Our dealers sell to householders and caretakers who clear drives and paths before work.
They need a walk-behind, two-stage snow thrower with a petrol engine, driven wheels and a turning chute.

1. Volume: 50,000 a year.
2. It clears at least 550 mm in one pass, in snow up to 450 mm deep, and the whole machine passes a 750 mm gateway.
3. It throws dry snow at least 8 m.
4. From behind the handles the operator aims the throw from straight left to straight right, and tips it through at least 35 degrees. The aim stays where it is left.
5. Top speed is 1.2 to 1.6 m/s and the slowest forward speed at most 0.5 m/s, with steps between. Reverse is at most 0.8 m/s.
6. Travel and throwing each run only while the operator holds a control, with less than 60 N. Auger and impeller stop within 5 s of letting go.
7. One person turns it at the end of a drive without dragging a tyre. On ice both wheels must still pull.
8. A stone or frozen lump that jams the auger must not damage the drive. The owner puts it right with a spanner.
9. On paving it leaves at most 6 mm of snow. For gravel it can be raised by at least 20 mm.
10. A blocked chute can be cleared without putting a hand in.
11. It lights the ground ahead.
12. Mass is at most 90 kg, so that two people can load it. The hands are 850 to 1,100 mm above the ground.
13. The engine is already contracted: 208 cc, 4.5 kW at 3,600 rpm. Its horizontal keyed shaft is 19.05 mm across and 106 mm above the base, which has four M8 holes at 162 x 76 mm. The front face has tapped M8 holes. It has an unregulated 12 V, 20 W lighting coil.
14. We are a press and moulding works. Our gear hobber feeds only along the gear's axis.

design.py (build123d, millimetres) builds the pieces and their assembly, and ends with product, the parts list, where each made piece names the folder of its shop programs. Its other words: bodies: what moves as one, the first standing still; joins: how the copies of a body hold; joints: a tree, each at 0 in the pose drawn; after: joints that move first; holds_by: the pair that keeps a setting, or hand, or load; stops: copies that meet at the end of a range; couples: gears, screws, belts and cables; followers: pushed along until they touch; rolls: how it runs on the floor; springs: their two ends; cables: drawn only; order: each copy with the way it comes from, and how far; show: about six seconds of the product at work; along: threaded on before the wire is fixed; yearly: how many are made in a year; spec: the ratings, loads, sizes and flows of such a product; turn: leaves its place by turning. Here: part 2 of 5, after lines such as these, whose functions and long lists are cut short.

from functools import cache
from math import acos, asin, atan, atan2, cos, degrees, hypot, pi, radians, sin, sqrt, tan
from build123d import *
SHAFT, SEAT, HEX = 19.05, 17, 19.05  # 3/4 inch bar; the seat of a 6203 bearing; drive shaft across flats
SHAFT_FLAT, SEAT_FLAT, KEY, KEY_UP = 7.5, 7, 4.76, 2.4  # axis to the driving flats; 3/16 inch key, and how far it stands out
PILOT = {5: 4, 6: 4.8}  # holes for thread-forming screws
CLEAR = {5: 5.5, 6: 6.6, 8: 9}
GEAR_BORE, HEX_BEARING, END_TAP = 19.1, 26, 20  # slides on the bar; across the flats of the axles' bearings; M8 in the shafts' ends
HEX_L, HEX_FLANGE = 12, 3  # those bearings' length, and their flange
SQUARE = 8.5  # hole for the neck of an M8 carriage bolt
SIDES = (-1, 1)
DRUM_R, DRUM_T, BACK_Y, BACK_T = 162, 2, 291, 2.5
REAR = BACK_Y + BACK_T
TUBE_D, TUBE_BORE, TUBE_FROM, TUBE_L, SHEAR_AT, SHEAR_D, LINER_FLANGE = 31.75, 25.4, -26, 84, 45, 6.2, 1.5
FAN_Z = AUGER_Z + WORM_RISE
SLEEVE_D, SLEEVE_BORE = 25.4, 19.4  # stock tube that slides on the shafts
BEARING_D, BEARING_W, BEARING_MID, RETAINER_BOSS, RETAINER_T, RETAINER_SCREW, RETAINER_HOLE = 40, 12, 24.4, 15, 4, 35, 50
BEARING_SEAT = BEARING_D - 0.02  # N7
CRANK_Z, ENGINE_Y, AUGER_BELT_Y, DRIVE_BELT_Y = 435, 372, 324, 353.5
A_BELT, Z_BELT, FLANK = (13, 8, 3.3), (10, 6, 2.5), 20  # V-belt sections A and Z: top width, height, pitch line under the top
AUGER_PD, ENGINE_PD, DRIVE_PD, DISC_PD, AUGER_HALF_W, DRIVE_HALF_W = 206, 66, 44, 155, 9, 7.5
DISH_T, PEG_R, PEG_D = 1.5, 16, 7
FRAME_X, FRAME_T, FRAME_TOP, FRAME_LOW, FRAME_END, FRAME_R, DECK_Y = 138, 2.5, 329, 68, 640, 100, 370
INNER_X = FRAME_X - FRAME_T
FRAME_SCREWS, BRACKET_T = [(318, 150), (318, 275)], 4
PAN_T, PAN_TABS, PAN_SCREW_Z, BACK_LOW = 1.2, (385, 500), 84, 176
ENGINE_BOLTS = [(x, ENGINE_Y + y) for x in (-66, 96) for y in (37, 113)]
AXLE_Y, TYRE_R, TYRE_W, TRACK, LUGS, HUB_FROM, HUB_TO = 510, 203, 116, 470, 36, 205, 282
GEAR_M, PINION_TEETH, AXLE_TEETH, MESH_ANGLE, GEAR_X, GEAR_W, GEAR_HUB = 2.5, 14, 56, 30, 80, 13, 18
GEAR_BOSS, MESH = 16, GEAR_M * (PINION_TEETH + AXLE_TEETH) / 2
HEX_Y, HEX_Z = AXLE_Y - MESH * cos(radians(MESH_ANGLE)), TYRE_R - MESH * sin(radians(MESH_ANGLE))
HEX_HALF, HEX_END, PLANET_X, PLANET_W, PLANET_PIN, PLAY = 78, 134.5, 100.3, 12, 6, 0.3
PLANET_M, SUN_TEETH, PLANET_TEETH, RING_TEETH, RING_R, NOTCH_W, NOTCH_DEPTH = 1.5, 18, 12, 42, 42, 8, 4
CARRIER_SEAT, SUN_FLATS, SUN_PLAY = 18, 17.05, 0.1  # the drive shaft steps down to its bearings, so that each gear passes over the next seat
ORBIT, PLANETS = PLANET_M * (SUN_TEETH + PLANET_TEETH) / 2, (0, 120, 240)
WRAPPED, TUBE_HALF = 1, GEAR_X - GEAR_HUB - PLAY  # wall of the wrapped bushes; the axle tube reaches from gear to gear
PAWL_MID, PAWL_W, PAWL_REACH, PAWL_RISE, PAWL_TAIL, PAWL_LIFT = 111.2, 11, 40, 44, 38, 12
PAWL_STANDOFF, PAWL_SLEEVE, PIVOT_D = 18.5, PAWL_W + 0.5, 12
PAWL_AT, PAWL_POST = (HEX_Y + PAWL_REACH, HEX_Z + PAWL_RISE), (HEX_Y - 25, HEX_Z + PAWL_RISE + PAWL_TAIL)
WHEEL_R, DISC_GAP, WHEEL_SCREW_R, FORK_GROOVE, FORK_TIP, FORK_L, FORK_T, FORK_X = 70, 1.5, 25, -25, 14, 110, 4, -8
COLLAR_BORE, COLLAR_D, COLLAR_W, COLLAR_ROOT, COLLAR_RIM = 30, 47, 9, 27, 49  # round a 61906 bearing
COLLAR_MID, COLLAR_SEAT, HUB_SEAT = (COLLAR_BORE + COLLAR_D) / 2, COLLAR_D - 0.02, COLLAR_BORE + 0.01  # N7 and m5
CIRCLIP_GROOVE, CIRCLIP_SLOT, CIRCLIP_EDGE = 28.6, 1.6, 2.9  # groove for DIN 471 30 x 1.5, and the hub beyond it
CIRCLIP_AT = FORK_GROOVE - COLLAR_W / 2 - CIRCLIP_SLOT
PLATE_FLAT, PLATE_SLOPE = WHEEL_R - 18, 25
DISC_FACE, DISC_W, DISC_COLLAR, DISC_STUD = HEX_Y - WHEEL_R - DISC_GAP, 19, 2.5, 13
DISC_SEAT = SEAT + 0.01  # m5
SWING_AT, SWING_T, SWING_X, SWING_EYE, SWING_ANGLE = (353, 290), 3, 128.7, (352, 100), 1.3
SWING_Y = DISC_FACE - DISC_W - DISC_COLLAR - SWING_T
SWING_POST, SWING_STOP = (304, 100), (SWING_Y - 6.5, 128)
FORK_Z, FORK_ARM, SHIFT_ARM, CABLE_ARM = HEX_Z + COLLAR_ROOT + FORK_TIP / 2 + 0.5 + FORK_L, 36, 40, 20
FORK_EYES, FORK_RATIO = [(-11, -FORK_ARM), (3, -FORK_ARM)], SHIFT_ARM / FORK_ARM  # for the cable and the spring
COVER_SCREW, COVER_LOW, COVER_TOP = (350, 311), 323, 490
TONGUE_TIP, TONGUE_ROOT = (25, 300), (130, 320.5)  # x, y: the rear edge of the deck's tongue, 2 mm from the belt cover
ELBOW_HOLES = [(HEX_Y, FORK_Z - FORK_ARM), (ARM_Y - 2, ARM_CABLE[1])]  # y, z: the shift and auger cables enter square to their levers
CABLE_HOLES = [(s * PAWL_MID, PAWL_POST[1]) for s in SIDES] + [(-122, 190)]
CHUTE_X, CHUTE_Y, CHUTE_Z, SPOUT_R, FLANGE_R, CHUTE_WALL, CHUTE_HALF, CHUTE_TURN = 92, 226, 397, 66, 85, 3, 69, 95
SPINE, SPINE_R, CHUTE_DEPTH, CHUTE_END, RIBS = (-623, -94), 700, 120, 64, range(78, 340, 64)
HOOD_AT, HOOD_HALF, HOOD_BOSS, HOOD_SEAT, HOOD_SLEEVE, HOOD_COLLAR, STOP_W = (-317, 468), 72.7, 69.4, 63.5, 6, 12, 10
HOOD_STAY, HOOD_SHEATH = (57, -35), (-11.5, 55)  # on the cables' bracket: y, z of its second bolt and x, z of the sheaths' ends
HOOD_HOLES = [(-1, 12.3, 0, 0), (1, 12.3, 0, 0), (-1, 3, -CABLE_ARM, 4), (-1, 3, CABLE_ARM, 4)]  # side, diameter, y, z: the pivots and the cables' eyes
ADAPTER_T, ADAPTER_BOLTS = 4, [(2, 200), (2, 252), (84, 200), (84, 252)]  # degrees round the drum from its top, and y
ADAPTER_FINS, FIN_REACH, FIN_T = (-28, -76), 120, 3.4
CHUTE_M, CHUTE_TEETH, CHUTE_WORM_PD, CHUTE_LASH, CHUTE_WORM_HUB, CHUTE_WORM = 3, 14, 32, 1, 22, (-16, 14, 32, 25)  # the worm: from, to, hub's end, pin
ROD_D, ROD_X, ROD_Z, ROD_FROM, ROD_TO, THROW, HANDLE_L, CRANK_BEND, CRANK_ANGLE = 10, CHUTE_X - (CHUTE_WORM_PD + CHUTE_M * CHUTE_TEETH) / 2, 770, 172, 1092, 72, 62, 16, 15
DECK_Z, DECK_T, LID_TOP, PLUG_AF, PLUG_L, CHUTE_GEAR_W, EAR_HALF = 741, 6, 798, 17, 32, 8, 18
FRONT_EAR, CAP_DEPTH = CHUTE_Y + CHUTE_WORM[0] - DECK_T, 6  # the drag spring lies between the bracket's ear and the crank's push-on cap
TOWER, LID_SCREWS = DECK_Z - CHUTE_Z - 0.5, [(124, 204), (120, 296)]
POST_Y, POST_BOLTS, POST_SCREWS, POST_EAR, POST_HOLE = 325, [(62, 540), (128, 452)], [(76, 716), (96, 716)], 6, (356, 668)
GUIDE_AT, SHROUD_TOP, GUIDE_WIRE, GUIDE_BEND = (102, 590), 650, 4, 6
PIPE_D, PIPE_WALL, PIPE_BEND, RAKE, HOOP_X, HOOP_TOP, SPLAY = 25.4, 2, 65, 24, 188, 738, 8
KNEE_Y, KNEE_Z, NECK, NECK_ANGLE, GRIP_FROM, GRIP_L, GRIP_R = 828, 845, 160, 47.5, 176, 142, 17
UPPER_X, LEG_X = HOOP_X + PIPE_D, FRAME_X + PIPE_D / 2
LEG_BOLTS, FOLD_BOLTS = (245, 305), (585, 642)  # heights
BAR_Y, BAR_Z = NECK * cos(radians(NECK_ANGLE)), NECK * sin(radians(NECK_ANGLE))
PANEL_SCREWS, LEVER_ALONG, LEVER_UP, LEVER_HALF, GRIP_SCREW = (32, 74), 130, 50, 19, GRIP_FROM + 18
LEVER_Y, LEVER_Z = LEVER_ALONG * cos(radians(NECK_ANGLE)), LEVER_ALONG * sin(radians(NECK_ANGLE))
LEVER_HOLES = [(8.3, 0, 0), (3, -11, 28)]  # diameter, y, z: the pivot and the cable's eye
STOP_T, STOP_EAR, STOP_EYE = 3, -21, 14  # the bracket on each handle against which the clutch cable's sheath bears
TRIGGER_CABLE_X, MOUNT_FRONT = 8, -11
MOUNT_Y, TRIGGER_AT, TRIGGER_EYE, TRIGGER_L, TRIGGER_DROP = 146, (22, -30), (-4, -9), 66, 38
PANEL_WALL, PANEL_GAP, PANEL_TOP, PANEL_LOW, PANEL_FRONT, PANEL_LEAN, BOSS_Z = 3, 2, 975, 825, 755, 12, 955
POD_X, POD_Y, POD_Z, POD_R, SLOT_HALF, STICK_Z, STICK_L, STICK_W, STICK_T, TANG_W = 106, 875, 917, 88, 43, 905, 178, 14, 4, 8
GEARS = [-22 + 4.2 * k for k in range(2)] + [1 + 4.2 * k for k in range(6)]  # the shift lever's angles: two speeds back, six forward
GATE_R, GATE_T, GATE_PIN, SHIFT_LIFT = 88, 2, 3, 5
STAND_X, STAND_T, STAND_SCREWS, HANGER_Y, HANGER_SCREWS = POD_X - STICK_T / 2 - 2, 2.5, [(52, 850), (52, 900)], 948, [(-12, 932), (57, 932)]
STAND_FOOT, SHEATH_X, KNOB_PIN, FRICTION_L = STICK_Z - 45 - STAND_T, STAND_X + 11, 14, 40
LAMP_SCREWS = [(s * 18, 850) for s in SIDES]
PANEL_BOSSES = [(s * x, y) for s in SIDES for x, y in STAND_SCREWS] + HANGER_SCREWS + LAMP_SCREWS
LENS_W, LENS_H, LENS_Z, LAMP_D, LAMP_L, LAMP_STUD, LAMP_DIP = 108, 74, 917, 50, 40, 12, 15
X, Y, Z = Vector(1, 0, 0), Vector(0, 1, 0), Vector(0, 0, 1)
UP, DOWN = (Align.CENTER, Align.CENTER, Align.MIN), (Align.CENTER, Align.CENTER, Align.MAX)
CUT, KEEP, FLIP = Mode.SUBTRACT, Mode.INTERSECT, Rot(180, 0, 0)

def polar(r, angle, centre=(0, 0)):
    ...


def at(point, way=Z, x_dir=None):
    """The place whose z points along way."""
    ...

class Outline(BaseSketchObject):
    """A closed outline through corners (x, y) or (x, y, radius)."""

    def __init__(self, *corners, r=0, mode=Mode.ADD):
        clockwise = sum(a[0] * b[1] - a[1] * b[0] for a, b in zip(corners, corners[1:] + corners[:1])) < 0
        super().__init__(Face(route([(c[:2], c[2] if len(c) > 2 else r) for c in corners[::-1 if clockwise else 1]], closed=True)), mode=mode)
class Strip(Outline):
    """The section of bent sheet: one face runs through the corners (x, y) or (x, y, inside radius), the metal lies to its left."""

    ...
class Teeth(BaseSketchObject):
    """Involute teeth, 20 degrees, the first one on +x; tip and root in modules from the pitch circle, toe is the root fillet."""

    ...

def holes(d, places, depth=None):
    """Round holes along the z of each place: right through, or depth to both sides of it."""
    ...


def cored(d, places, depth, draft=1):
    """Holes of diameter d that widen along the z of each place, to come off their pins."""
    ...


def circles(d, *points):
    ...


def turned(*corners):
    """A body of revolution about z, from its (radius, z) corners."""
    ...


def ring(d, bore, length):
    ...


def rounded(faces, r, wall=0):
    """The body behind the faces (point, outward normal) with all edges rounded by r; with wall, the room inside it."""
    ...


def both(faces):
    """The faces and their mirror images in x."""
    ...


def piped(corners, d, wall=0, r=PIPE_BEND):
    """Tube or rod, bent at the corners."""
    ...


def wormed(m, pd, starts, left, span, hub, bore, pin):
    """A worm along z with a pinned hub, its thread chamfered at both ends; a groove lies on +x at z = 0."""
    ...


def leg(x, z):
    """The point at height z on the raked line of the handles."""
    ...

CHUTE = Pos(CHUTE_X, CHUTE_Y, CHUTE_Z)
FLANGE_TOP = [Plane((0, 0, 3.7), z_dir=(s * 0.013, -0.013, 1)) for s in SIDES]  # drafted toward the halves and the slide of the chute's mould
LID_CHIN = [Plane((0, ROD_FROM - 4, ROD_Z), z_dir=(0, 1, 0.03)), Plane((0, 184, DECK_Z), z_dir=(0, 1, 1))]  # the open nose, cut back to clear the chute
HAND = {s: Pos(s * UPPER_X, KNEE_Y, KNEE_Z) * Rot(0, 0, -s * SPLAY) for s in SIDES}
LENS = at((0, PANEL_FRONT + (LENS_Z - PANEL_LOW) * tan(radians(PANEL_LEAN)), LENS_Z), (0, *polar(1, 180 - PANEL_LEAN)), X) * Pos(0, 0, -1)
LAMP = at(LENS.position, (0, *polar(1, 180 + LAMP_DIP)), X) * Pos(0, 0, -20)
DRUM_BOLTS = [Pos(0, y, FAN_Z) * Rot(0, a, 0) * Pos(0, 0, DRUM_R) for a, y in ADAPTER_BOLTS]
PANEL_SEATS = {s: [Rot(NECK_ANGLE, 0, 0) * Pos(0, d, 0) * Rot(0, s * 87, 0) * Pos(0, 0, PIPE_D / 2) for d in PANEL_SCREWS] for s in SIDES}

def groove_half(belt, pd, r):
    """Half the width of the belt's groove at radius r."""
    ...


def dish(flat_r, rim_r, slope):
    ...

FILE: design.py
# ---------------------------------------------------------------- Frame, friction drive and steering

@cache
def make_frame():
    """On the chute's side a tongue of the deck closes the gap between the back plate and the belt cover."""
    with BuildPart() as tongue:
        with BuildSketch(Plane.XZ.offset(-REAR - 1)):
            Strip(FRAME_T, (FRAME_X, COVER_LOW - 6), (FRAME_X, FRAME_TOP), (0, FRAME_TOP))
        extrude(amount=REAR + 1 - TONGUE_ROOT[1])
        with BuildSketch():
            Outline((FRAME_X, REAR + 1), (FRAME_X, TONGUE_ROOT[1]), (*TONGUE_ROOT, 4), (*TONGUE_TIP, 2), (TONGUE_TIP[0], REAR + 1, 2))
        extrude(amount=FRAME_TOP, mode=KEEP)
    with BuildPart() as part:
        with BuildSketch(Plane.XZ):
            Strip(FRAME_T, (FRAME_X, FRAME_LOW), (FRAME_X, FRAME_TOP), (-FRAME_X, FRAME_TOP), (-FRAME_X, FRAME_LOW))
        extrude(amount=-FRAME_END)
        with BuildSketch(Plane.YZ):
            Outline((REAR + 1, FRAME_LOW, 6), (FRAME_END, FRAME_LOW, FRAME_R), (FRAME_END, FRAME_TOP), (DECK_Y, FRAME_TOP), (DECK_Y, COVER_LOW - 1, 1.5), (REAR + 1, COVER_LOW - 1, 4))
            circles(RETAINER_HOLE, (HEX_Y, HEX_Z))
            circles(CLEAR[8], PAWL_AT, *FRAME_SCREWS, *[(leg(0, z).Y, z) for z in LEG_BOLTS])
            circles(6.2, SWING_AT, PAWL_POST, SWING_POST, SWING_STOP)
            circles(CLEAR[6], COVER_SCREW, *[(HEX_Y, HEX_Z + s * RETAINER_SCREW) for s in SIDES])
            circles(CLEAR[6], *[(y, PAN_SCREW_Z) for y in PAN_TABS], *ELBOW_HOLES)
            circles(4, (HEX_Y, FORK_Z - FORK_ARM + 11))  # the fork's spring hooks through here
            with Locations((AXLE_Y, TYRE_R)):
                RegularPolygon(HEX_BEARING / 2 + 0.1, 6, major_radius=False, mode=CUT)
        extrude(amount=FRAME_X, both=True, mode=KEEP)
        add(tongue.part)
        fillet(part.edges().filter_by(Axis.X).sort_by_distance((FRAME_X, TONGUE_ROOT[1], COVER_LOW - 1))[0], 1.5)
        holes(CLEAR[8], [(x, y, FRAME_TOP) for x, y in ENGINE_BOLTS], 5)
    return part.part


def make_frame_back():
    """Held by the handle's four bolts; the drive and steering cables' sheaths bear on it."""
    x, y = INNER_X - 0.05, leg(0, LEG_BOLTS[0]).Y - 13
    with BuildPart() as part:
        with BuildSketch(Plane.XY.offset(BACK_LOW)):
            Strip(FRAME_T, (x, y), (x, FRAME_END), (-x, FRAME_END), (-x, y))
        extrude(amount=FRAME_TOP - 7 - BACK_LOW)
        holes(CLEAR[8], [at(leg(0, z), X) for z in LEG_BOLTS])
        holes(CLEAR[6], [at((x, FRAME_END, z), Y) for x, z in CABLE_HOLES], 5)
    return part.part


def make_bottom_cover():
    x = INNER_X - 0.05
    with BuildPart() as part:
        with BuildSketch(Plane.YZ):
            Strip(PAN_T, (REAR + 2, FRAME_LOW), (FRAME_END, FRAME_LOW, FRAME_R - PAN_T), (FRAME_END, BACK_LOW - 1))
        extrude(amount=x - 4, both=True)
        for y in PAN_TABS:
            with BuildSketch(Plane.XZ.offset(-y)):
                Strip(PAN_T, (-x, PAN_SCREW_Z + 9), (-x, FRAME_LOW), (x, FRAME_LOW), (x, PAN_SCREW_Z + 9))
            extrude(amount=15, both=True)
        holes(CLEAR[6], [at((0, y, PAN_SCREW_Z), X) for y in PAN_TABS])
    return part.part


def make_swing_bracket():
    """Hangs on two shoulder screws and carries the friction disc."""
    y, z = SWING_AT
    with BuildPart() as part:
        with BuildSketch():
            Strip(SWING_T, (-SWING_X, y + 12), (-SWING_X, SWING_Y), (SWING_X, SWING_Y), (SWING_X, y + 12))
        extrude(amount=z + 12)
        with BuildSketch(Plane.YZ):
            Outline((SWING_Y - 1, z + 12), (y + 12, z + 12, 8), (y + 12, SWING_EYE[1] - 9, 6), (SWING_Y + 7, SWING_EYE[1] - 9, 4), (SWING_Y + 7, SWING_EYE[1] + 14, 2), (SWING_Y - 1, SWING_EYE[1] + 14))
            circles(8.2, SWING_AT)
            circles(5, SWING_EYE)
        extrude(amount=SWING_X, both=True, mode=KEEP)
        holes(10.2, [at((0, SWING_Y, HEX_Z), Y)])
    return part.part


def make_disc_pin():
    return turned((0, -DISC_STUD), (4.2, -DISC_STUD), (5, 0.8 - DISC_STUD), (5, 0), (11, 0), (11, DISC_COLLAR), (DISC_SEAT / 2, DISC_COLLAR), (DISC_SEAT / 2, DISC_COLLAR + BEARING_W - 0.5), (DISC_SEAT / 2 - 0.5, DISC_COLLAR + BEARING_W), (0, DISC_COLLAR + BEARING_W))


@cache
def make_friction_disc():
    """Its face lies on z = 0; the rim is the drive belt's pulley."""
    mid, root, rim = DISC_FACE - DRIVE_BELT_Y, DISC_PD / 2 - 5.5, DISC_PD / 2 + 3.5
    low, high, seat = groove_half(Z_BELT, DISC_PD, root), groove_half(Z_BELT, DISC_PD, rim), BEARING_SEAT / 2
    with BuildPart() as part:
        add(turned((0, 0), (rim, 0), (rim, mid - high), (root, mid - low), (root, mid + low), (rim, mid + high), (rim, DISC_W - 1), (root - 3, DISC_W - 1), (root - 4, 4.5, 2),
                   (seat + 5, 4.5, 2), (seat + 4, DISC_W), (seat, DISC_W), (seat, DISC_W - BEARING_W), (seat - 3, DISC_W - BEARING_W), (seat - 3.5, 4.5), (0, 4.5)))
        with BuildSketch(Plane.XY.offset(4)):
            with PolarLocations((root + seat) / 2, 8):
                Rectangle(root - seat - 4, 4)
        extrude(amount=9, taper=3)
    return part.part


def sun_seat(play=0):
    """Six flats on the carrier's diameter, which drive a sun gear."""
    with BuildSketch() as section:
        Circle((CARRIER_SEAT + play) / 2)
        RegularPolygon((SUN_FLATS + play) / 2, 6, major_radius=False, mode=KEEP)
    return section.sketch


def make_drive_shaft():
    with BuildPart() as part:
        with BuildSketch():
            RegularPolygon(HEX / 2, 6, major_radius=False)
        extrude(amount=HEX_HALF, both=True)
        Cylinder(CARRIER_SEAT / 2, 2 * PLANET_X)
        extrude(sun_seat(), PLANET_X + PLANET_W, both=True)
        Cylinder(SEAT / 2, 2 * HEX_END)
    return part.part


@cache
def make_friction_hub():
    """Slides on the hexagon; its tail carries the shift collar's bearing between a shoulder and a circlip. The wheel's middle lies on z = 0."""
    face, shoulder, end = -DISH_T, FORK_GROOVE + COLLAR_W / 2, CIRCLIP_AT - CIRCLIP_EDGE
    with BuildPart() as part:
        add(turned((0, 10), (14.5, 10), (15, face), (35, face), (34.8, face - 6), (18, face - 6, 1), (17.5, shoulder), (HUB_SEAT / 2, shoulder), (HUB_SEAT / 2, end + 0.5), (HUB_SEAT / 2 - 0.5, end), (0, end)))
        add(Pos(0, 0, CIRCLIP_AT) * ring(HUB_SEAT + 1, CIRCLIP_GROOVE, CIRCLIP_SLOT), mode=CUT)
        with BuildSketch():
            RegularPolygon(HEX / 2 + 0.1, 6, major_radius=False)
        extrude(amount=50, both=True, mode=CUT)
        holes(PILOT[6], PolarLocations(WHEEL_SCREW_R, 3).locations)
    return part.part

@cache
def make_shift_collar():
    """The fork's tip lies in its groove; it idles on a ball bearing while the wheel spins."""
    gap, seat = FORK_TIP / 2 + 0.1, COLLAR_SEAT / 2
    mouth = gap + (COLLAR_RIM - COLLAR_ROOT) * tan(radians(4))
    face = mouth + 2.5
    return turned((seat + 0.6, -face), (COLLAR_RIM, -face), (COLLAR_RIM, -mouth), (COLLAR_ROOT, -gap, 1), (COLLAR_ROOT, gap, 1), (COLLAR_RIM, mouth), (COLLAR_RIM, face),
                  (seat - 1.5, face), (seat - 2, COLLAR_W / 2), (seat, COLLAR_W / 2), (seat, -COLLAR_W / 2), (seat + 0.3, -COLLAR_W / 2))


def make_friction_plate():
    with BuildPart() as part:
        add(dish(PLATE_FLAT, WHEEL_R - 6, PLATE_SLOPE))
        Hole(15.15)
        with PolarLocations(WHEEL_SCREW_R, 3):
            Hole(CLEAR[6] / 2)
    return part.part


def make_friction_ring():
    """Its wedge is squeezed between the plates."""
    wide = lambda r: (r - PLATE_FLAT) * tan(radians(PLATE_SLOPE)) + 0.3
    return turned((WHEEL_R - 14, -wide(WHEEL_R - 14)), (WHEEL_R - 6, -wide(WHEEL_R - 6)), (WHEEL_R, -wide(WHEEL_R - 6), 4), (WHEEL_R, wide(WHEEL_R - 6), 4), (WHEEL_R - 6, wide(WHEEL_R - 6)), (WHEEL_R - 14, wide(WHEEL_R - 14)))


def make_fork():
    """Pivots at the origin; bowed to clear the wheel."""
    with BuildPart() as part:
        with BuildSketch():
            Outline((12, 12, 10), (-12, 12, 10), (-26, -50, 20), (-3.5, 25 - FORK_L, 8), (-3.5, -FORK_L), (3.5, -FORK_L), (3.5, 24 - FORK_L, 12), (-3, -62, 15), (12, -44, 10))
            with Locations((0, -FORK_L)):
                Circle(FORK_TIP / 2)
            circles(8.2, (0, 0))
            circles(4, *FORK_EYES)
        extrude(amount=FORK_T / 2, both=True)
    return part.part


def make_fork_bracket():
    with BuildPart() as part:
        with BuildSketch(Plane.YZ):
            Strip(FRAME_T, (30, FRAME_TOP - FRAME_T - FORK_Z), (0, FRAME_TOP - FRAME_T - FORK_Z), (0, -12))
        extrude(amount=20, both=True)
        holes(6.2, [at((0, 0, 0), Y)])
    return part.part


@cache
def make_sun_gear():
    """Slides onto the shaft's flats, and lies between their shoulders and the ring gear."""
    with BuildPart() as part:
        with BuildSketch():
            Teeth(PLANET_M, SUN_TEETH, 0.15)
            add(sun_seat(SUN_PLAY), mode=CUT)
        extrude(amount=PLANET_W)
    return part.part


@cache
def make_planet_gear():
    with BuildPart() as part:
        with BuildSketch():
            Teeth(PLANET_M, PLANET_TEETH, 0.15)
            circles(PLANET_PIN + 2 * WRAPPED, (0, 0))
        extrude(amount=PLANET_W)
    return part.part


@cache
def make_ring_gear():
    with BuildPart() as part:
        with BuildSketch():
            Circle(RING_R)
            with PolarLocations(RING_R, 12):
                RectangleRounded(2 * NOTCH_DEPTH, NOTCH_W, 0.8, mode=CUT)
        extrude(amount=PLANET_W + 5)
        Cylinder(12, FRAME_X - RETAINER_BOSS - PLANET_X - PLAY, align=UP)
        Hole(SEAT / 2 + WRAPPED)
        with BuildSketch():
            Teeth(PLANET_M, RING_TEETH, -0.15, tip=1.25, root=0.65, rotation=180 / RING_TEETH)
        extrude(amount=PLANET_W + PLAY, mode=CUT)
    return part.part


@cache
def make_carrier():
    """Three planet pins on one face, the axle's pinion on the other."""
    with BuildPart() as part:
        with BuildSketch():
            Teeth(GEAR_M, PINION_TEETH)
        extrude(amount=HEX_HALF + 2 * PLAY - PLANET_X)
        Cylinder(ORBIT + 7, 6, align=DOWN)
        with PolarLocations(ORBIT, len(PLANETS)):
            Cylinder(PLANET_PIN / 2, PLANET_W, align=UP)
        Hole(CARRIER_SEAT / 2 + WRAPPED)
    return part.part


def make_pawl():
    """Pivots at the origin; its square tooth holds the ring both ways."""
    rim, tooth = sqrt(RING_R ** 2 - NOTCH_W ** 2 / 4) - PAWL_RISE, NOTCH_W / 2 - 0.7
    with BuildPart() as part:
        with BuildSketch():
            Outline((12, -11, 9), (7, PAWL_TAIL + 6, 5), (-7, PAWL_TAIL + 6, 5), (-8, 11, 5), (-PAWL_REACH - 9, 11, 4), (-PAWL_REACH - 9, rim), (-PAWL_REACH - tooth, rim), (-PAWL_REACH - tooth, rim - NOTCH_DEPTH + 0.3, 0.6),
                    (-PAWL_REACH + tooth, rim - NOTCH_DEPTH + 0.3, 0.6), (-PAWL_REACH + tooth, rim), (-22, rim, 8), (-10, -11, 8))
            circles(PIVOT_D + 0.2, (0, 0))
            circles(4, (0, PAWL_TAIL))
        extrude(amount=PAWL_W)
    return part.part


@cache
def make_axle_gear():
    with BuildPart() as part:
        with BuildSketch():
            Teeth(GEAR_M, AXLE_TEETH)
            with PolarLocations(0, 6):
                Outline((25, -7, 4), (55, -23, 6), (59, 0, 40), (55, 23, 6), (25, 7, 4), mode=CUT)
        extrude(amount=GEAR_W)
        Cylinder(GEAR_BOSS, GEAR_HUB, align=DOWN)
        Hole(GEAR_BORE / 2)
        holes(6, [at((0, 0, -GEAR_HUB / 2), X)], 20)
    return part.part


def make_half_axle():
    """z is measured from the machine's middle."""
    with BuildPart() as part:
        with Locations((0, 0, 1)):
            Cylinder(SHAFT / 2, HUB_TO - 2, align=UP)
        with Locations((SHAFT_FLAT, 0, HUB_FROM)):
            Box(5, 20, 100, align=(Align.MIN, Align.CENTER, Align.MIN), mode=CUT)
        holes(6, [at((0, 0, GEAR_X - GEAR_HUB / 2), X)])
        holes(8, [Pos(0, 0, HUB_TO - 1)], END_TAP)
        holes(6.8, [Pos(0, 0, HUB_TO - 1)], END_TAP + 5)
    return part.part


def make_axle_tube():
    return ring(TUBE_D, TUBE_BORE, 2 * (TUBE_HALF - LINER_FLANGE))


def make_gear_spacer():
    return ring(SLEEVE_D, SLEEVE_BORE, INNER_X - HEX_FLANGE - GEAR_X - GEAR_W - PLAY)


def make_wheel_spacer():
    return ring(SLEEVE_D, SLEEVE_BORE, HUB_FROM - INNER_X - HEX_L - PLAY)


# ---------------------------------------------------------------- Chute

def adapter_body(wall=0):
    """The spout, about the chute's axis, widening downward."""
    return turned((0, 0), (SPOUT_R - wall, 0), (SPOUT_R + 3 - wall, -170), (0, -170))


@cache
def make_adapter():
    """Saddles the drum; a web and two fins stiffen its outer side."""
    drum, low = CHUTE.inverse() * at((0, CHUTE_Y, FAN_Z), -Y, X), FAN_Z + 3 - CHUTE_Z
    with BuildPart() as fins:
        with BuildSketch(Plane.YZ.offset(50)):
            Outline((-FIN_T / 2, ADAPTER_FINS[0]), (FIN_T / 2, ADAPTER_FINS[0]), (FIN_T / 2, -150), (-FIN_T / 2, -150))
            with Locations(*[(0, z) for z in ADAPTER_FINS]):
                Rectangle(76, FIN_T)
        extrude(amount=FIN_REACH - 50, taper=0.6)
        for s in SIDES:
            split(bisect_by=Plane((FIN_REACH, s * 6, ADAPTER_FINS[0]), z_dir=(-0.45, -s, 0.1)))
        split(bisect_by=Plane((FIN_REACH - 1, 0, ADAPTER_FINS[0]), z_dir=(-1, 0, 0.38)))
    with BuildPart() as part:
        with BuildSketch(Plane.XY.offset(low)):
            Rectangle(400, 92)
        extrude(amount=-low, taper=1)
        with BuildSketch(Plane(drum)):
            Circle(DRUM_R + DRUM_T + ADAPTER_T)
            Outline((0, 0), (400, 0), (300, 300), polar(400, 93), mode=KEEP)
        extrude(amount=50, both=True, mode=KEEP)
        add([adapter_body(), fins.part])
        with BuildSketch(Plane.XY.offset(-20)):
            with Locations((-SPOUT_R - 6, 0)):
                Rectangle(14, STOP_W + 0.4)
        extrude(amount=19, taper=0.7)  # the horn that stops the chute
        with BuildSketch(Plane.XY):
            with Locations((-SPOUT_R - 5.5, 0)):
                Rectangle(8.8, STOP_W - 5.6)
        extrude(amount=-13, taper=0.7, mode=CUT)
        add(turned((SPOUT_R, 0), (SPOUT_R + 0.2, -10.5), (SPOUT_R + 5.2, -10.5), (SPOUT_R + 5.5, 0)), mode=CUT)
        add(adapter_body(CHUTE_WALL), mode=CUT)
        with Locations(drum):
            Cylinder(DRUM_R + DRUM_T, 300, mode=CUT)
        holes(CLEAR[8], [CHUTE.inverse() * p for p in DRUM_BOLTS], 8)
    return part.part


def chute_body(wall=0, mouth=0):
    """The curved channel as a solid, from under the flange to the tip; mouth carries it on past the open side."""
    back, front, half = SPINE_R - wall, SPINE_R - CHUTE_DEPTH - mouth, CHUTE_HALF - wall
    with BuildPart() as part:
        with BuildSketch(Plane.XY.offset(SPINE[1])):
            with Locations((0, SPINE[0])):
                Outline((half + mouth / 30, front), (half - 4, back - 3 + wall / 10, 44 - wall), (0, back, 300), (4 - half, back - 3 + wall / 10, 44 - wall), (-half - mouth / 30, front))
        revolve(axis=Axis((0, *SPINE), X), revolution_arc=CHUTE_END + bool(mouth))
    return part.part


def chute_socket():
    """The hexagon in the tower on the chute's back"""
    with BuildPart() as part:
        with BuildSketch(Plane.XY.offset(TOWER)):
            RegularPolygon(PLUG_AF / 2 + 0.15, 6, major_radius=False)
        extrude(amount=-160, taper=0.7)
        add(chute_body(-0.3), mode=CUT)
    return part.part


@cache
def make_chute():
    mouth, stay = SPINE_R - CHUTE_DEPTH, at(Vector(0, *HOOD_AT) + Vector(0, *HOOD_STAY), -X, Y)
    with BuildPart() as ribs:
        with Locations(*[(0, 0, z) for z in RIBS]):
            Box(200, 800, 16, align=UP)
        add(chute_body(-1.5), mode=KEEP)
    with BuildPart() as lips:
        with BuildSketch(Plane.XY.offset(SPINE[1])):
            with Locations((0, SPINE[0] + mouth)):
                Outline((-CHUTE_HALF - 5, 0), (CHUTE_HALF + 5, 0), (CHUTE_HALF + 5, 3), (0, 8), (-CHUTE_HALF - 5, 3))
        revolve(axis=Axis((0, *SPINE), X), revolution_arc=CHUTE_END - 10)
    with BuildPart() as flange:
        add(turned((SPOUT_R - CHUTE_WALL, 0), (SPOUT_R + 0.8, 0), (SPOUT_R + 1.1, -10), (SPOUT_R + 4.1, -10), (SPOUT_R + 4.4, 0), (FLANGE_R, 0), (FLANGE_R, 6), (SPOUT_R - CHUTE_WALL - 0.15, 6)))
        for plane in FLANGE_TOP:
            split(bisect_by=plane, keep=Keep.BOTTOM)
        with BuildSketch(*[Plane.XY.rotated((0, 0, s * CHUTE_TURN)).shift_origin(polar(STOP_W, s * (CHUTE_TURN - 90))) for s in SIDES]):
            with Locations((-SPOUT_R - 7.5, 0)):
                Rectangle(11, STOP_W)
            with Locations((-SPOUT_R - 5, 0)):
                Rectangle(10, STOP_W - 6, mode=CUT)
        extrude(amount=-8, taper=0.7)  # two lugs meet the adapter's horn
    with BuildPart() as part:
        add([chute_body(), ribs.part, lips.part])
        add(turned((0, 170), (12, 170), (14.1, TOWER), (0, TOWER)))
        with Locations(at((0, *HOOD_AT), X)):
            Cylinder(11, 2 * HOOD_BOSS)
        with Locations(stay):
            Cylinder(11, HOOD_BOSS, align=UP)
        add([chute_body(CHUTE_WALL, 30), chute_socket()], mode=CUT)
        split(bisect_by=Plane.XY.offset(1))
        with BuildSketch(Plane.YZ):
            Outline(*[polar(r, a, SPINE) for r, a in [(mouth - 10, 50.5), (mouth + 45, 62.5), (mouth + 70, 64.5), (mouth - 10, 70)]])
        extrude(amount=100, both=True, mode=CUT)
        add(flange.part)
        with Locations((0, *HOOD_AT)):
            Box(200, SQUARE, SQUARE, mode=CUT)
        with Locations(stay):
            Box(SQUARE, SQUARE, 100, align=UP, mode=CUT)
        holes(4, [at((0, 5, 45), X), at((0, -40, 118), X)])
    return part.part


def deflector_body(wall=0, rise=0):
    return rounded(both([((HOOD_HALF + rise / 12, 0, 0), (1, 0, 0.02)), ((0, 0, 86 + rise), (0, 0 if rise else 0.06, 1)), ((0, 200, 0), Y), ((0, -200, 0), -Y), ((0, 0, -100), -Z)]), 30, wall)


def deflector_side():
    return Outline((-118, 130), (-116, 72, 30), (-48, -22, 45), (30, -22, 22), (60, 75, 60), (62, 130))


def deflector_collar(wall=0):
    return deflector_body(wall, HOOD_COLLAR).split(Plane((0, 40, 75), z_dir=(0, 1, -0.3)).offset(wall))


@cache
def make_deflector():
    """Pivots at the origin; a bead runs round its edge and a collar stands over its back."""
    side = deflector_side()
    with BuildPart() as bead:
        with BuildSketch(Plane.YZ):
            add(side)
            offset(amount=-10, mode=CUT)
        extrude(amount=100, both=True)
        add(deflector_body(-1.5), mode=KEEP)
    with BuildPart() as part:
        add([deflector_body(), bead.part, deflector_collar()])
        Cylinder(11, 2 * HOOD_HALF + 1, rotation=(0, 90, 0))
        add([deflector_body(CHUTE_WALL), deflector_collar(CHUTE_WALL)], mode=CUT)
        extrude(Plane.YZ * side, 100, both=True, mode=KEEP)
        for s, d, y, z in HOOD_HOLES:
            holes(d, [at((s * HOOD_HALF, y, z), X)], 10)
    return part.part


def make_cable_bracket():
    y, z = HOOD_STAY
    with BuildPart() as part:
        with BuildSketch(Plane.XZ):
            Strip(2, (0, z - 20), (0, HOOD_SHEATH[1]), (HOOD_SHEATH[0] - 6.5, HOOD_SHEATH[1]))
        extrude(amount=y + 20, both=True)
        with BuildSketch(Plane.YZ):
            Outline((-11, -14, 9), (y + 6, z - 16, 9), (y + 17, z + 2, 9), (11, -2, 5), (11, 25, 5), (CABLE_ARM + 8, 42, 4), (CABLE_ARM + 8, 60), (-CABLE_ARM - 8, 60), (-CABLE_ARM - 8, 42, 4), (-11, 25, 5))
            circles(8.5, (0, 0), HOOD_STAY)
        extrude(amount=-20, mode=KEEP)
        holes(CLEAR[6], [(HOOD_SHEATH[0], s * CABLE_ARM) for s in SIDES])
    return part.part


@cache
def make_wing_knob():
    """Takes an M8 nut in its hexagon."""
    wings = [(50, 0, 3.5), (0, 11.5, 10), (-50, 0, 3.5), (0, -11.5, 10)]
    with BuildPart() as part:
        with BuildSketch(Plane.XY.offset(10)):
            Outline(*wings)
        extrude(amount=12, taper=4)
        Cone(10, 10.4, 10, align=UP)
        with BuildSketch(Plane.XY.offset(10)):
            with PolarLocations(0, 2):
                Outline((10.8, -6.3), (35.5, -0.9), (35.5, 0.9), (10.8, 6.3))
        extrude(amount=9, taper=2, mode=CUT)
        with BuildSketch(Plane.XY.offset(4)):
            RegularPolygon(6.4, 6, major_radius=False, rotation=30)
        extrude(amount=18, taper=-0.6, mode=CUT)
        cored(8.5, [Pos(0, 0, 4) * FLIP], 4)
    return part.part


def post_body(wall=0):
    front, back = ((0, POST_Y, 0), -Y), ((0, ENGINE_Y + 20, 0), Y)
    slopes = lambda *lines: [((x, ENGINE_Y, z), (nx, ny, nz)) for x, z, nx, ny, nz in lines] + [front, back]
    column = slopes((36, 0, -1, -0.05, 0), (114, 0, 1, -0.05, 0), (0, DECK_Z - 5, 0, -0.05, 1), (0, 545, 0, -0.05, -1))
    skirt = slopes((23, 558, -0.85, -0.05, -0.53), (142, 505, 0.87, -0.3, -0.5), (142, 505, 0.9, -0.3, 0.43), (0, 585, 0, -0.3, 1), (20, 556, -0.9, -0.05, 0.4))
    return rounded(column, 7, wall).fuse(rounded(skirt, 7, wall))


@cache
def make_post():
    """Its upper bolt goes through a boss in the skirt, which leaves the belt cover a way out."""
    upper, lower = POST_BOLTS
    with BuildPart() as part:
        add(post_body())
        with BuildSketch(Plane.XZ.offset(-ENGINE_Y)):
            SlotCenterPoint((Vector(lower) + Vector(85, 520)) / 2, lower, 26)
        extrude(amount=POST_EAR, taper=3)
        add(post_body(3.5), mode=CUT)
        split(bisect_by=Plane.XZ.offset(-ENGINE_Y))
        with Locations(at((upper[0], ENGINE_Y, upper[1]), -Y)):
            Cone(8.5, 9.3, ENGINE_Y - POST_Y - 2, align=UP)
        with Locations(*[at((x, POST_Y + 2, z), Y) for x, z in POST_SCREWS]):
            Cone(6.3, 6, 9, align=UP)
        with BuildSketch(Plane.XZ.offset(-POST_Y)):
            with Locations((62, 605)):
                RectangleRounded(26, 54, 3)
        extrude(amount=-4, taper=3, mode=CUT)
        holes(CLEAR[8], [at((lower[0], ENGINE_Y, lower[1]), Y)], 8)
        cored(CLEAR[8], [at((upper[0], POST_Y, upper[1]), Y)], ENGINE_Y - POST_Y)
        cored(PILOT[6] - 0.1, [at((x, POST_Y, z), Y) for x, z in POST_SCREWS], 11)
        holes(9.5, [at((114, *POST_HOLE), X)], 8)
    return part.part


def make_gear_bracket():
    """Two ears take the worm's thrust; slots in the tail set its height on the post."""
    front, back = FRONT_EAR, CHUTE_Y + CHUTE_WORM[2] + 2 * PLAY + DECK_T
    near, far, edge, relief = ROD_X - EAR_HALF, ROD_X + EAR_HALF + DECK_T, 66, 2 * DECK_T + 2
    with BuildPart() as part:
        with BuildSketch(Plane.XY.offset(DECK_Z)):
            Outline((near, front + relief), (far, front + relief, 2.9), (far, 194, 4), (134, 194, 8), (134, POST_Y - relief, 8), (edge, POST_Y - relief), (edge, 302, 3), (far, 302, 3), (far, back - relief, 2.9), (near, back - relief))
            circles(20.3, (CHUTE_X, CHUTE_Y))
            circles(CLEAR[6], *LID_SCREWS)
        extrude(amount=DECK_T)
        with BuildSketch(Plane.YZ.offset(ROD_X)):
            Strip(DECK_T, (front, ROD_Z + 12), (front, DECK_Z), (back, DECK_Z), (back, ROD_Z + 12))
        extrude(amount=EAR_HALF, both=True)
        with BuildSketch(Plane.YZ.offset(edge)):
            Strip(DECK_T, (POST_Y, POST_SCREWS[0][1] - 13), (POST_Y, DECK_Z + DECK_T), (POST_Y - relief - 2, DECK_Z + DECK_T))
        extrude(amount=40)
        holes(ROD_D + 0.25, [at((ROD_X, CHUTE_Y, ROD_Z), Y)])
        with BuildSketch(Plane.XZ.offset(-POST_Y)):
            with Locations(*POST_SCREWS):
                SlotCenterToCenter(6, CLEAR[6], rotation=90)
        extrude(amount=DECK_T, mode=CUT)
    return part.part


def gear_cover_body(wall=0):
    box = lambda x0, x1, y0, y1, top: [((x0, 0, DECK_Z), (-1, 0, 0.07)), ((x1, 0, DECK_Z), (1, 0, 0.07)), ((0, y0, DECK_Z), (0, -1, 0.07)), ((0, y1, DECK_Z), (0, 1, 0.07)), ((0, 0, top), Z), ((0, 0, 700), -Z)]
    nose = [((ROD_X + s * 17, 0, ROD_Z), (s, 0, 0.04)) for s in SIDES] + [((0, 186, ROD_Z + 18), (0, -0.05, 1)), ((0, 140, 0), -Y), ((0, 225, 0), Y), ((0, 0, 700), -Z)]
    with BuildPart() as part:
        add(rounded(box(26, 141, 186, 286, LID_TOP), 11, wall))
        add(rounded(box(62, 141, 230, 372, LID_TOP)[:-1] + [((0, 330, LID_TOP), (0, 0.35, 1)), ((0, 0, 700), -Z)], 11, wall))
        add(rounded(nose, 15, wall))
        add(Pos(CHUTE_X, CHUTE_Y, LID_TOP - 6 - wall) * turned((0, 0), (9 + wall, 0), (10 + wall, 10), (0, 10)), mode=CUT)
    return part.part


def crank_slot():
    with BuildPart() as part:
        with BuildSketch(Plane.XZ.offset(-275)):
            Outline((ROD_X - 8, DECK_Z - 4), (ROD_X + 6.8, DECK_Z - 4), (ROD_X + 6.2, ROD_Z + 7, 6), (ROD_X - 6.5, ROD_Z + 7, 6))
        extrude(amount=-15)
    return part.part

@cache
def make_gear_cover():
    with BuildPart() as room:
        add(gear_cover_body(2.5))
        with Locations(*[(x, y, DECK_Z + DECK_T) for x, y in LID_SCREWS]):
            Cone(6, 6.7, LID_TOP - DECK_Z, align=UP, mode=CUT)
        with Locations((CHUTE_X, CHUTE_Y, ROD_Z + CHUTE_GEAR_W / 2 + 0.3)):
            Cone(9.5, 10, LID_TOP - ROD_Z, align=UP, mode=CUT)
    with BuildPart() as part:
        add(gear_cover_body())
        add(room.part, mode=CUT)
        split(bisect_by=Plane.XY.offset(DECK_Z))
        for plane in LID_CHIN:
            split(bisect_by=plane)
        add(crank_slot(), mode=CUT)
        cored(PILOT[6] - 0.9, [Pos(x, y, LID_TOP - 2.5) * FLIP for x, y in LID_SCREWS], LID_TOP - 2.5 - DECK_Z, 0.6)
        cored(14.3, [Pos(CHUTE_X, CHUTE_Y, LID_TOP - 6) * FLIP], 20, 0.7)
    return part.part


@cache
def make_chute_gear():
    """Its hexagon plugs into the chute's tower; z = 0 is the worm's height."""
    low, top, face = DECK_Z - ROD_Z - 0.5, LID_TOP - 5.7 - ROD_Z, CHUTE_GEAR_W / 2
    with BuildPart() as part:
        for z in (-face, 0, face):  # drafted to both faces
            with BuildSketch(Plane.XY.offset(z)):
                Teeth(CHUTE_M, CHUTE_TEETH, CHUTE_LASH + abs(z) / 20, tip=0.85 - abs(z) / 120, root=1.25 + abs(z) / 120)
        loft(ruled=True)
        add(turned((10.3, 1), (14.2, 1), (14.4, face), (10.1, face)), mode=CUT)
        add(turned((0, low), (9.85, low), (10.25, -face), (7.15, 0), (7.15, face), (6.85, top), (0, top)))
        with BuildSketch(Plane.XY.offset(low)):
            RegularPolygon(PLUG_AF / 2, 6, major_radius=False)
        extrude(amount=-PLUG_L, taper=0.7)
        add(turned((0, low - PLUG_L), (6.6, low - PLUG_L), (5.9, 0), (PILOT[6] / 2 - 0.1, 5.5), (PILOT[6] / 2 + 0.12, top), (0, top)), mode=CUT)
    return part.part


@cache
def make_chute_worm():  # one start; the drag spring draws it against the front ear and so holds the aim
    return wormed(CHUTE_M, CHUTE_WORM_PD, 1, False, CHUTE_WORM, CHUTE_WORM_HUB, ROD_D + 0.1, 4)


CRANK_PATH = [(0, ROD_FROM, 0), (0, ROD_TO, 0), (0, ROD_TO, -THROW), (0, ROD_TO + HANDLE_L, -THROW)]


def make_crank():  # runs straight, over the hoop
    with BuildPart() as part:
        add(piped(CRANK_PATH, ROD_D, r=CRANK_BEND))
        holes(4, [Pos(0, CHUTE_Y + CHUTE_WORM[3], 0) * Rot(0, CRANK_ANGLE, 0)], 8)
    return part.part


def knob_shell(neck):
    """A mushroom, hollow toward its neck, with eight ribs."""
    dome = [(0, 16), (24.5, 14, 13), (24, 0), (22, -6)]
    with BuildPart() as part:
        add(turned(*dome, (20, -6), (19.5, 11, 9), (neck + 0.5, 12.4), (neck, -22), (0, -22)))
        with BuildSketch(Plane.XY.offset(13)):
            with PolarLocations((neck + 19.7) / 2, 8):
                Rectangle(22 - neck, 2)
        extrude(amount=-18, taper=1)
        add(turned(*dome, (22, -22), (0, -22)), mode=KEEP)
    return part.part


def make_crank_knob():
    shell = knob_shell(8)
    with BuildPart() as part:
        add(shell)
        cored(ROD_D + 0.2, [Pos(0, 0, 14) * FLIP], 36, 0.6)
        cored(19, [(0, 0, 14)], 4)
    return part.part


def make_crank_support():
    a, y = HANGER_SCREWS[0]
    with BuildPart() as part:
        with BuildSketch(Plane.YZ):
            Strip(STAND_T, (HANGER_Y, ROD_Z - 14), (HANGER_Y, BOSS_Z), (y - 11, BOSS_Z))
        extrude(amount=ROD_X + 14, both=True)
        with BuildSketch(Plane.XZ):
            Outline((a - 12, BOSS_Z), (a - 12, BOSS_Z - 25, 20), (ROD_X - 13, ROD_Z - 14, 11), (ROD_X + 14, ROD_Z - 14, 11), (ROD_X + 14, BOSS_Z))
            circles(ROD_D + 0.3, (ROD_X, ROD_Z))
        extrude(amount=-HANGER_Y, mode=KEEP)
        holes(CLEAR[6], HANGER_SCREWS)
    return part.part


GUIDE_PATH = [(-12, 6.5, 0), (6.5, 6.5, 0), (6.5, -6.5, 0), (-50, -6.5, 0), (-50, -6.5, 48), (-76, -6.5, 48), (-76, -6.5, 14), (-56, -6.5, 14)]


def make_cable_guide():
    return piped(GUIDE_PATH, GUIDE_WIRE, r=GUIDE_BEND)


# ---------------------------------------------------------------- Handles and panel

HOOP_PATH = [leg(s * x, z) for s in SIDES for x, z in [(LEG_X, 222), (LEG_X, 400), (HOOP_X, 555), (HOOP_X, HOOP_TOP)][::-s]]


def make_hoop():
    with BuildPart() as part:
        add(piped(HOOP_PATH, PIPE_D, PIPE_WALL))
        holes(CLEAR[8], [at(leg(0, z), X) for z in LEG_BOLTS + FOLD_BOLTS])
    return part.part


def handle_path(s):
    return [leg(s * UPPER_X, 562)] + [(HAND[s] * Pos(0, y, z)).position for y, z in [(0, 0), (BAR_Y, BAR_Z), (GRIP_FROM + GRIP_L - 4, BAR_Z)]]


def handle_holes(s):
    """(place on the tube's wall with z outward, diameter, depth)."""
    top = lambda y: HAND[s] * Pos(0, y, BAR_Z + PIPE_D / 2)
    return [*[(at(leg(s * (UPPER_X + PIPE_D / 2), z), X * s), SQUARE, PIPE_D + 2) for z in FOLD_BOLTS], *[(HAND[s] * p, CLEAR[6], PIPE_D + 2) for p in PANEL_SEATS[s]],
            (HAND[s] * at((PIPE_D / 2, LEVER_Y, LEVER_Z), X), 8.1, PIPE_D + 2), (top(MOUNT_Y), CLEAR[5], PIPE_D + 2), (top(GRIP_SCREW), PILOT[5], 5)]


def upper_handle(s):
    with BuildPart() as part:
        add(piped(handle_path(s), PIPE_D, PIPE_WALL))
        for place, d, depth in handle_holes(s):
            holes(d, [place], depth)
        with Locations(*[at(leg(s * (UPPER_X + PIPE_D / 2), z), X, Y) for z in FOLD_BOLTS]):
            Box(SQUARE, SQUARE, 10, mode=CUT)
    return part.part


def make_left_handle():
    return upper_handle(-1)


def make_right_handle():
    return upper_handle(1)


def make_cable_stop():
    """Lies inside the handle on the panel's two bolts; y runs up the tube."""
    pitch = PANEL_SCREWS[1] - PANEL_SCREWS[0]
    with BuildPart() as part:
        with BuildSketch(Plane.YZ):
            Strip(STOP_T, (STOP_EAR, STOP_EYE + 10), (STOP_EAR, 0), (pitch + 11, 0))
        extrude(amount=11, both=True)
        holes(CLEAR[6], [(0, 0), (0, pitch), at((0, STOP_EAR, STOP_EYE), Y)], 5)
    return part.part


def make_grip():
    bore = PIPE_D / 2 - 0.2
    with BuildPart() as part:
        add(turned((bore, 0), (GRIP_R, 0, 1), (GRIP_R, 5), (GRIP_R - 1, 6.5), (GRIP_R, 8), (GRIP_R, GRIP_L - 8), (GRIP_R + 2, GRIP_L - 5), (GRIP_R + 2, GRIP_L, 2), (0, GRIP_L), (0, GRIP_L - 4), (bore, GRIP_L - 4)))
        holes(12, [at((GRIP_R, 0, GRIP_SCREW - GRIP_FROM), X)], 6)
    return part.part


LEVER_ROOF = BAR_Z + GRIP_R - LEVER_Z


def lever_body(wall=0):
    return rounded(both([((LEVER_HALF, 0, 0), (1, 0, 0.012)), ((0, 0, LEVER_ROOF + 2.5), Z), ((0, -24, 15), (0, -1, 0.05)), ((0, 196, 25), (0, 1, 0.05)), ((0, 0, -50), -Z)]), 12, wall)


def lever_side():
    """Its nose rests on the tube when the lever is up."""
    lean = radians(LEVER_UP - NECK_ANGLE)
    nose = PIPE_D / 2 / cos(lean) + 24 * tan(lean)
    return Outline((-30, 60), (-30, nose), (-18, nose), (-11, -12, 9), (13, -12, 10), (80, LEVER_ROOF - 9, 60), (200, LEVER_ROOF - 9), (200, 60))


@cache
def make_clutch_lever():
    sleeve = lever_body(-1).split(Plane((0, 88, 0), z_dir=(0, 1, -0.05)))
    with BuildPart() as room:
        add(lever_body(2.5))
        with BuildSketch(Plane.XY.offset(LEVER_ROOF + 1)):
            with GridLocations(PIPE_D + 6, 0, 2, 1):
                Rectangle(6.4, 14)
        extrude(amount=-55, taper=0.7, mode=CUT)  # cheeks beside the tube
    with BuildPart() as part:
        add([lever_body(), sleeve])
        add(room.part, mode=CUT)
        extrude(Plane.YZ * lever_side(), 30, both=True, mode=KEEP)
        holes(2 * GRIP_R + 1, [at((0, 200, LEVER_ROOF - GRIP_R), Y)], 18)
        for d, y, z in LEVER_HOLES:
            holes(d, [at((0, y, z), X)])
    return part.part


@cache
def make_trigger_mount():
    """Cradles the tube, whose axis is y; the screw is on z. The cable's sheath bears on the front wall."""
    r, (y, z) = PIPE_D / 2, TRIGGER_AT
    with BuildPart() as part:
        with BuildSketch(Plane.XY.offset(-r - 2)):
            Outline((-r - 3.3, MOUNT_FRONT), (r + 3.3, MOUNT_FRONT), (r + 3.3, y + 7.5), (-r - 3.3, y + 7.5), r=2)
        extrude(amount=r - 2, taper=1)
        extrude(part.faces().sort_by(Axis.Z)[0], -z - r + 16, taper=1)
        split(bisect_by=Plane((0, MOUNT_FRONT, z - 17), z_dir=(0, -0.27, 1)))
        with BuildSketch(Plane.XZ):
            Outline((-r, -r), (r, -r), (r + 0.3, 0), (-r - 0.3, 0))
        extrude(amount=40, both=True, mode=CUT)
        with BuildSketch(Plane.XY.offset(z - 17)):
            Outline((-r - 0.4, MOUNT_FRONT + 3.3), (r + 0.4, MOUNT_FRONT + 3.3), (r + 0.4, 40), (-r - 0.4, 40))
        extrude(amount=14 - r - z, taper=0.7, mode=CUT)
        holes(4, [at((TRIGGER_CABLE_X, MOUNT_FRONT, z + TRIGGER_EYE[1]), Y)], 8)
        with Locations((0, 0, -r - 1)):
            Cone(4.7, 5, 11, align=DOWN)
        cored(PILOT[5] - 0.1, [Pos(0, 0, -r - 12)], 12, 0.7)
        holes(5, [at((0, y, z), X)])
    return part.part


@cache
def make_trigger():
    """Pivots at the origin, about z. The blade has three finger grooves; the tail rests on the mount."""
    tail = (-10, -TRIGGER_AT[1] - PIPE_D / 2 - 6)
    with BuildPart() as part:
        with BuildSketch():
            SlotCenterPoint(polar(TRIGGER_L / 2, -TRIGGER_DROP), polar(TRIGGER_L, -TRIGGER_DROP), 6)
            for end in (tail, TRIGGER_EYE):
                SlotCenterPoint(Vector(end) / 2, end, 6)
            circles(22, *[polar(12.5, -TRIGGER_DROP - 90, polar(d, -TRIGGER_DROP)) for d in (28, 42, 56)])
        extrude(amount=6, both=True, taper=1)
        add(turned((0, -12.4), (5.7, -12.4), (6, 0), (5.7, 12.4), (0, 12.4)))
        cored(5.2, [Pos(), FLIP], 12.4, 0.7)
        cored(2, [Pos(*TRIGGER_EYE) * p for p in (Pos(), FLIP)], 6)
    return part.part


def panel_body(wall=0, pods=True):
    seat = Plane(HAND[1] * PANEL_SEATS[1][0]).offset(PANEL_GAP + PANEL_WALL)
    faces = both([((0, PANEL_FRONT, PANEL_LOW), (0, *polar(1, 180 - PANEL_LEAN))), ((107, PANEL_FRONT, PANEL_LOW), (0.35, -0.93, 0.27)), (tuple(seat.origin), tuple(seat.z_dir)),
                  ((152, 0, PANEL_TOP), (0.47, 0, 0.88)), ((0, 0, PANEL_TOP), (0, 0, 1)), ((0, 958, PANEL_TOP), (0, 1, 0.05)), ((0, 0, 760), (0, 0, -1))])
    with BuildPart() as part:
        add(rounded(faces, 24, wall))
        for s, half in zip(SIDES * pods, (22, 30)):
            with BuildPart():
                with BuildSketch(Plane.XZ.offset(-POD_Y)):
                    with Locations((s * POD_X, POD_Z)):
                        Outline((-half - 26 + wall, 20), (half + 26 - wall, 20), (half - wall, POD_R - wall, 9 - wall), (wall - half, POD_R - wall, 9 - wall))
                revolve(axis=Axis((0, POD_Y, POD_Z), X))
                split(bisect_by=Plane.XY.offset(POD_Z + 15))
                for point, normal in faces:
                    if abs(normal[1]) > 0.9:  # the front and the back
                        split(bisect_by=Plane(point, z_dir=normal).offset(-wall - 1), keep=Keep.BOTTOM)
    return part.part


def panel_side():
    return Outline((700, PANEL_LOW), (846, PANEL_LOW, 25), (965, 953), (965, 1050), (700, 1050))


def lever_notches():
    with BuildPart() as part:
        with BuildSketch(Plane.XY.offset(917)):
            with GridLocations(500, 0, 2, 1), Locations((0, 925)):
                RectangleRounded(112, 116, 18)
        extrude(amount=150, taper=-2)
    return part.part


def lamp_window():
    with BuildPart() as part:
        with BuildSketch(Plane(LENS.position + Y * 14, x_dir=X, z_dir=-Y)):
            RectangleRounded(LENS_W - 12, LENS_H - 12, 8)
        extrude(amount=100)
    return part.part


@cache
def make_panel():
    with BuildPart() as recess:
        with BuildSketch(Plane.XZ.offset(-740)):
            Outline((-66, 862, 30), (66, 862, 30), (70, 990), (-70, 990))
        extrude(amount=-62)
        add(panel_body(1, pods=False), mode=CUT)
    with BuildPart() as gates:
        with BuildSketch(Plane.XY.offset(PANEL_TOP)):
            with GridLocations(2 * POD_X, 0, 2, 1), Locations((0, POD_Y)):
                RectangleRounded(28, 2 * SLOT_HALF + 22, 4)
        extrude(amount=40)
        with Locations(at((0, POD_Y, POD_Z), X)):
            Cylinder(POD_R - 1, 400, mode=CUT)
        for s, play in zip(SIDES, (SHIFT_LIFT, 2)):
            with Locations((s * POD_X, POD_Y, PANEL_TOP)):
                Box(STICK_T + 2 * play, 2 * SLOT_HALF, 40, align=UP)
    bosses = [(x, y, BOSS_Z) for x, y in PANEL_BOSSES]
    with BuildPart() as part:
        add(panel_body())
        add([panel_body(PANEL_WALL), recess.part, gates.part], mode=CUT)
        extrude(Plane.YZ * panel_side(), 300, both=True, mode=KEEP)
        add(lever_notches(), mode=CUT)
        with Locations(*bosses):
            Cone(6, 6.3, PANEL_TOP - BOSS_Z - 1.5, align=UP)
        cored(PILOT[6] - 0.2, [Pos(x, y, PANEL_TOP - PANEL_WALL) * FLIP for x, y, _ in bosses], PANEL_TOP - PANEL_WALL - BOSS_Z, 0.7)
        holes(CLEAR[6], [HAND[s] * p for s in SIDES for p in PANEL_SEATS[s]], 8)
        add(lamp_window(), mode=CUT)
    return part.part


def make_lens():
    with BuildPart() as part:
        with BuildSketch():
            RectangleRounded(LENS_W, LENS_H, 14)
        extrude(amount=2.5, taper=2)
    return part.part


def make_lamp_bracket():
    """Hangs from two of the panel's bosses, and dips the lamp onto the snow ahead."""
    seat = LAMP * Pos(0, 0, -LAMP_L)
    _, y, z = seat.position
    x, back = LAMP_SCREWS[1]
    with BuildPart() as part:
        with BuildSketch(Plane.YZ):
            Strip(STAND_T, (back + 11, BOSS_Z), (y - (BOSS_Z - z) * tan(radians(LAMP_DIP)), BOSS_Z), polar(12, LAMP_DIP - 90, (y, z)))
        extrude(amount=x + 11, both=True)
        holes(CLEAR[6], [seat, *[(*p, BOSS_Z) for p in LAMP_SCREWS]], 5)
    return part.part


def stand(eyes):
    """Hangs from the panel's bosses; its foot anchors the cables' sheaths."""
    with BuildPart() as part:
        with BuildSketch(Plane.XZ.offset(36)):
            Strip(STAND_T, (SHEATH_X + 9, STAND_FOOT), (STAND_X, STAND_FOOT), (STAND_X, BOSS_Z), (STAND_SCREWS[0][0] - 11, BOSS_Z))
        extrude(amount=-36 - max(36, eyes[-1] + 10))
        holes(CLEAR[6], [(x, y - POD_Y) for x, y in STAND_SCREWS])
        holes(8.2, [at((0, 0, STICK_Z), X)])
        holes(CLEAR[6], [(SHEATH_X, y) for y in eyes])
    return part.part


def make_shift_stand():
    return stand([SHIFT_ARM])


def make_lever_stand():
    return stand([-CABLE_ARM, CABLE_ARM])


def make_speed_gate():
    """A hole for each speed takes the shift lever's pin; there is none at the disc's dead centre."""
    with BuildPart() as part:
        with BuildSketch():
            Circle(GATE_R + 7)
            Outline((-12, -18, 10), (12, -18, 10), polar(1.3 * GATE_R, 63), polar(1.3 * GATE_R, 117), mode=KEEP)
            fillet(vertices().group_by(Axis.Y)[-1], 6)
            circles(10.2, (0, 0))
            circles(GATE_PIN + 0.3, *[polar(GATE_R, 90 + a) for a in GEARS])
        extrude(amount=GATE_T)
    return part.part
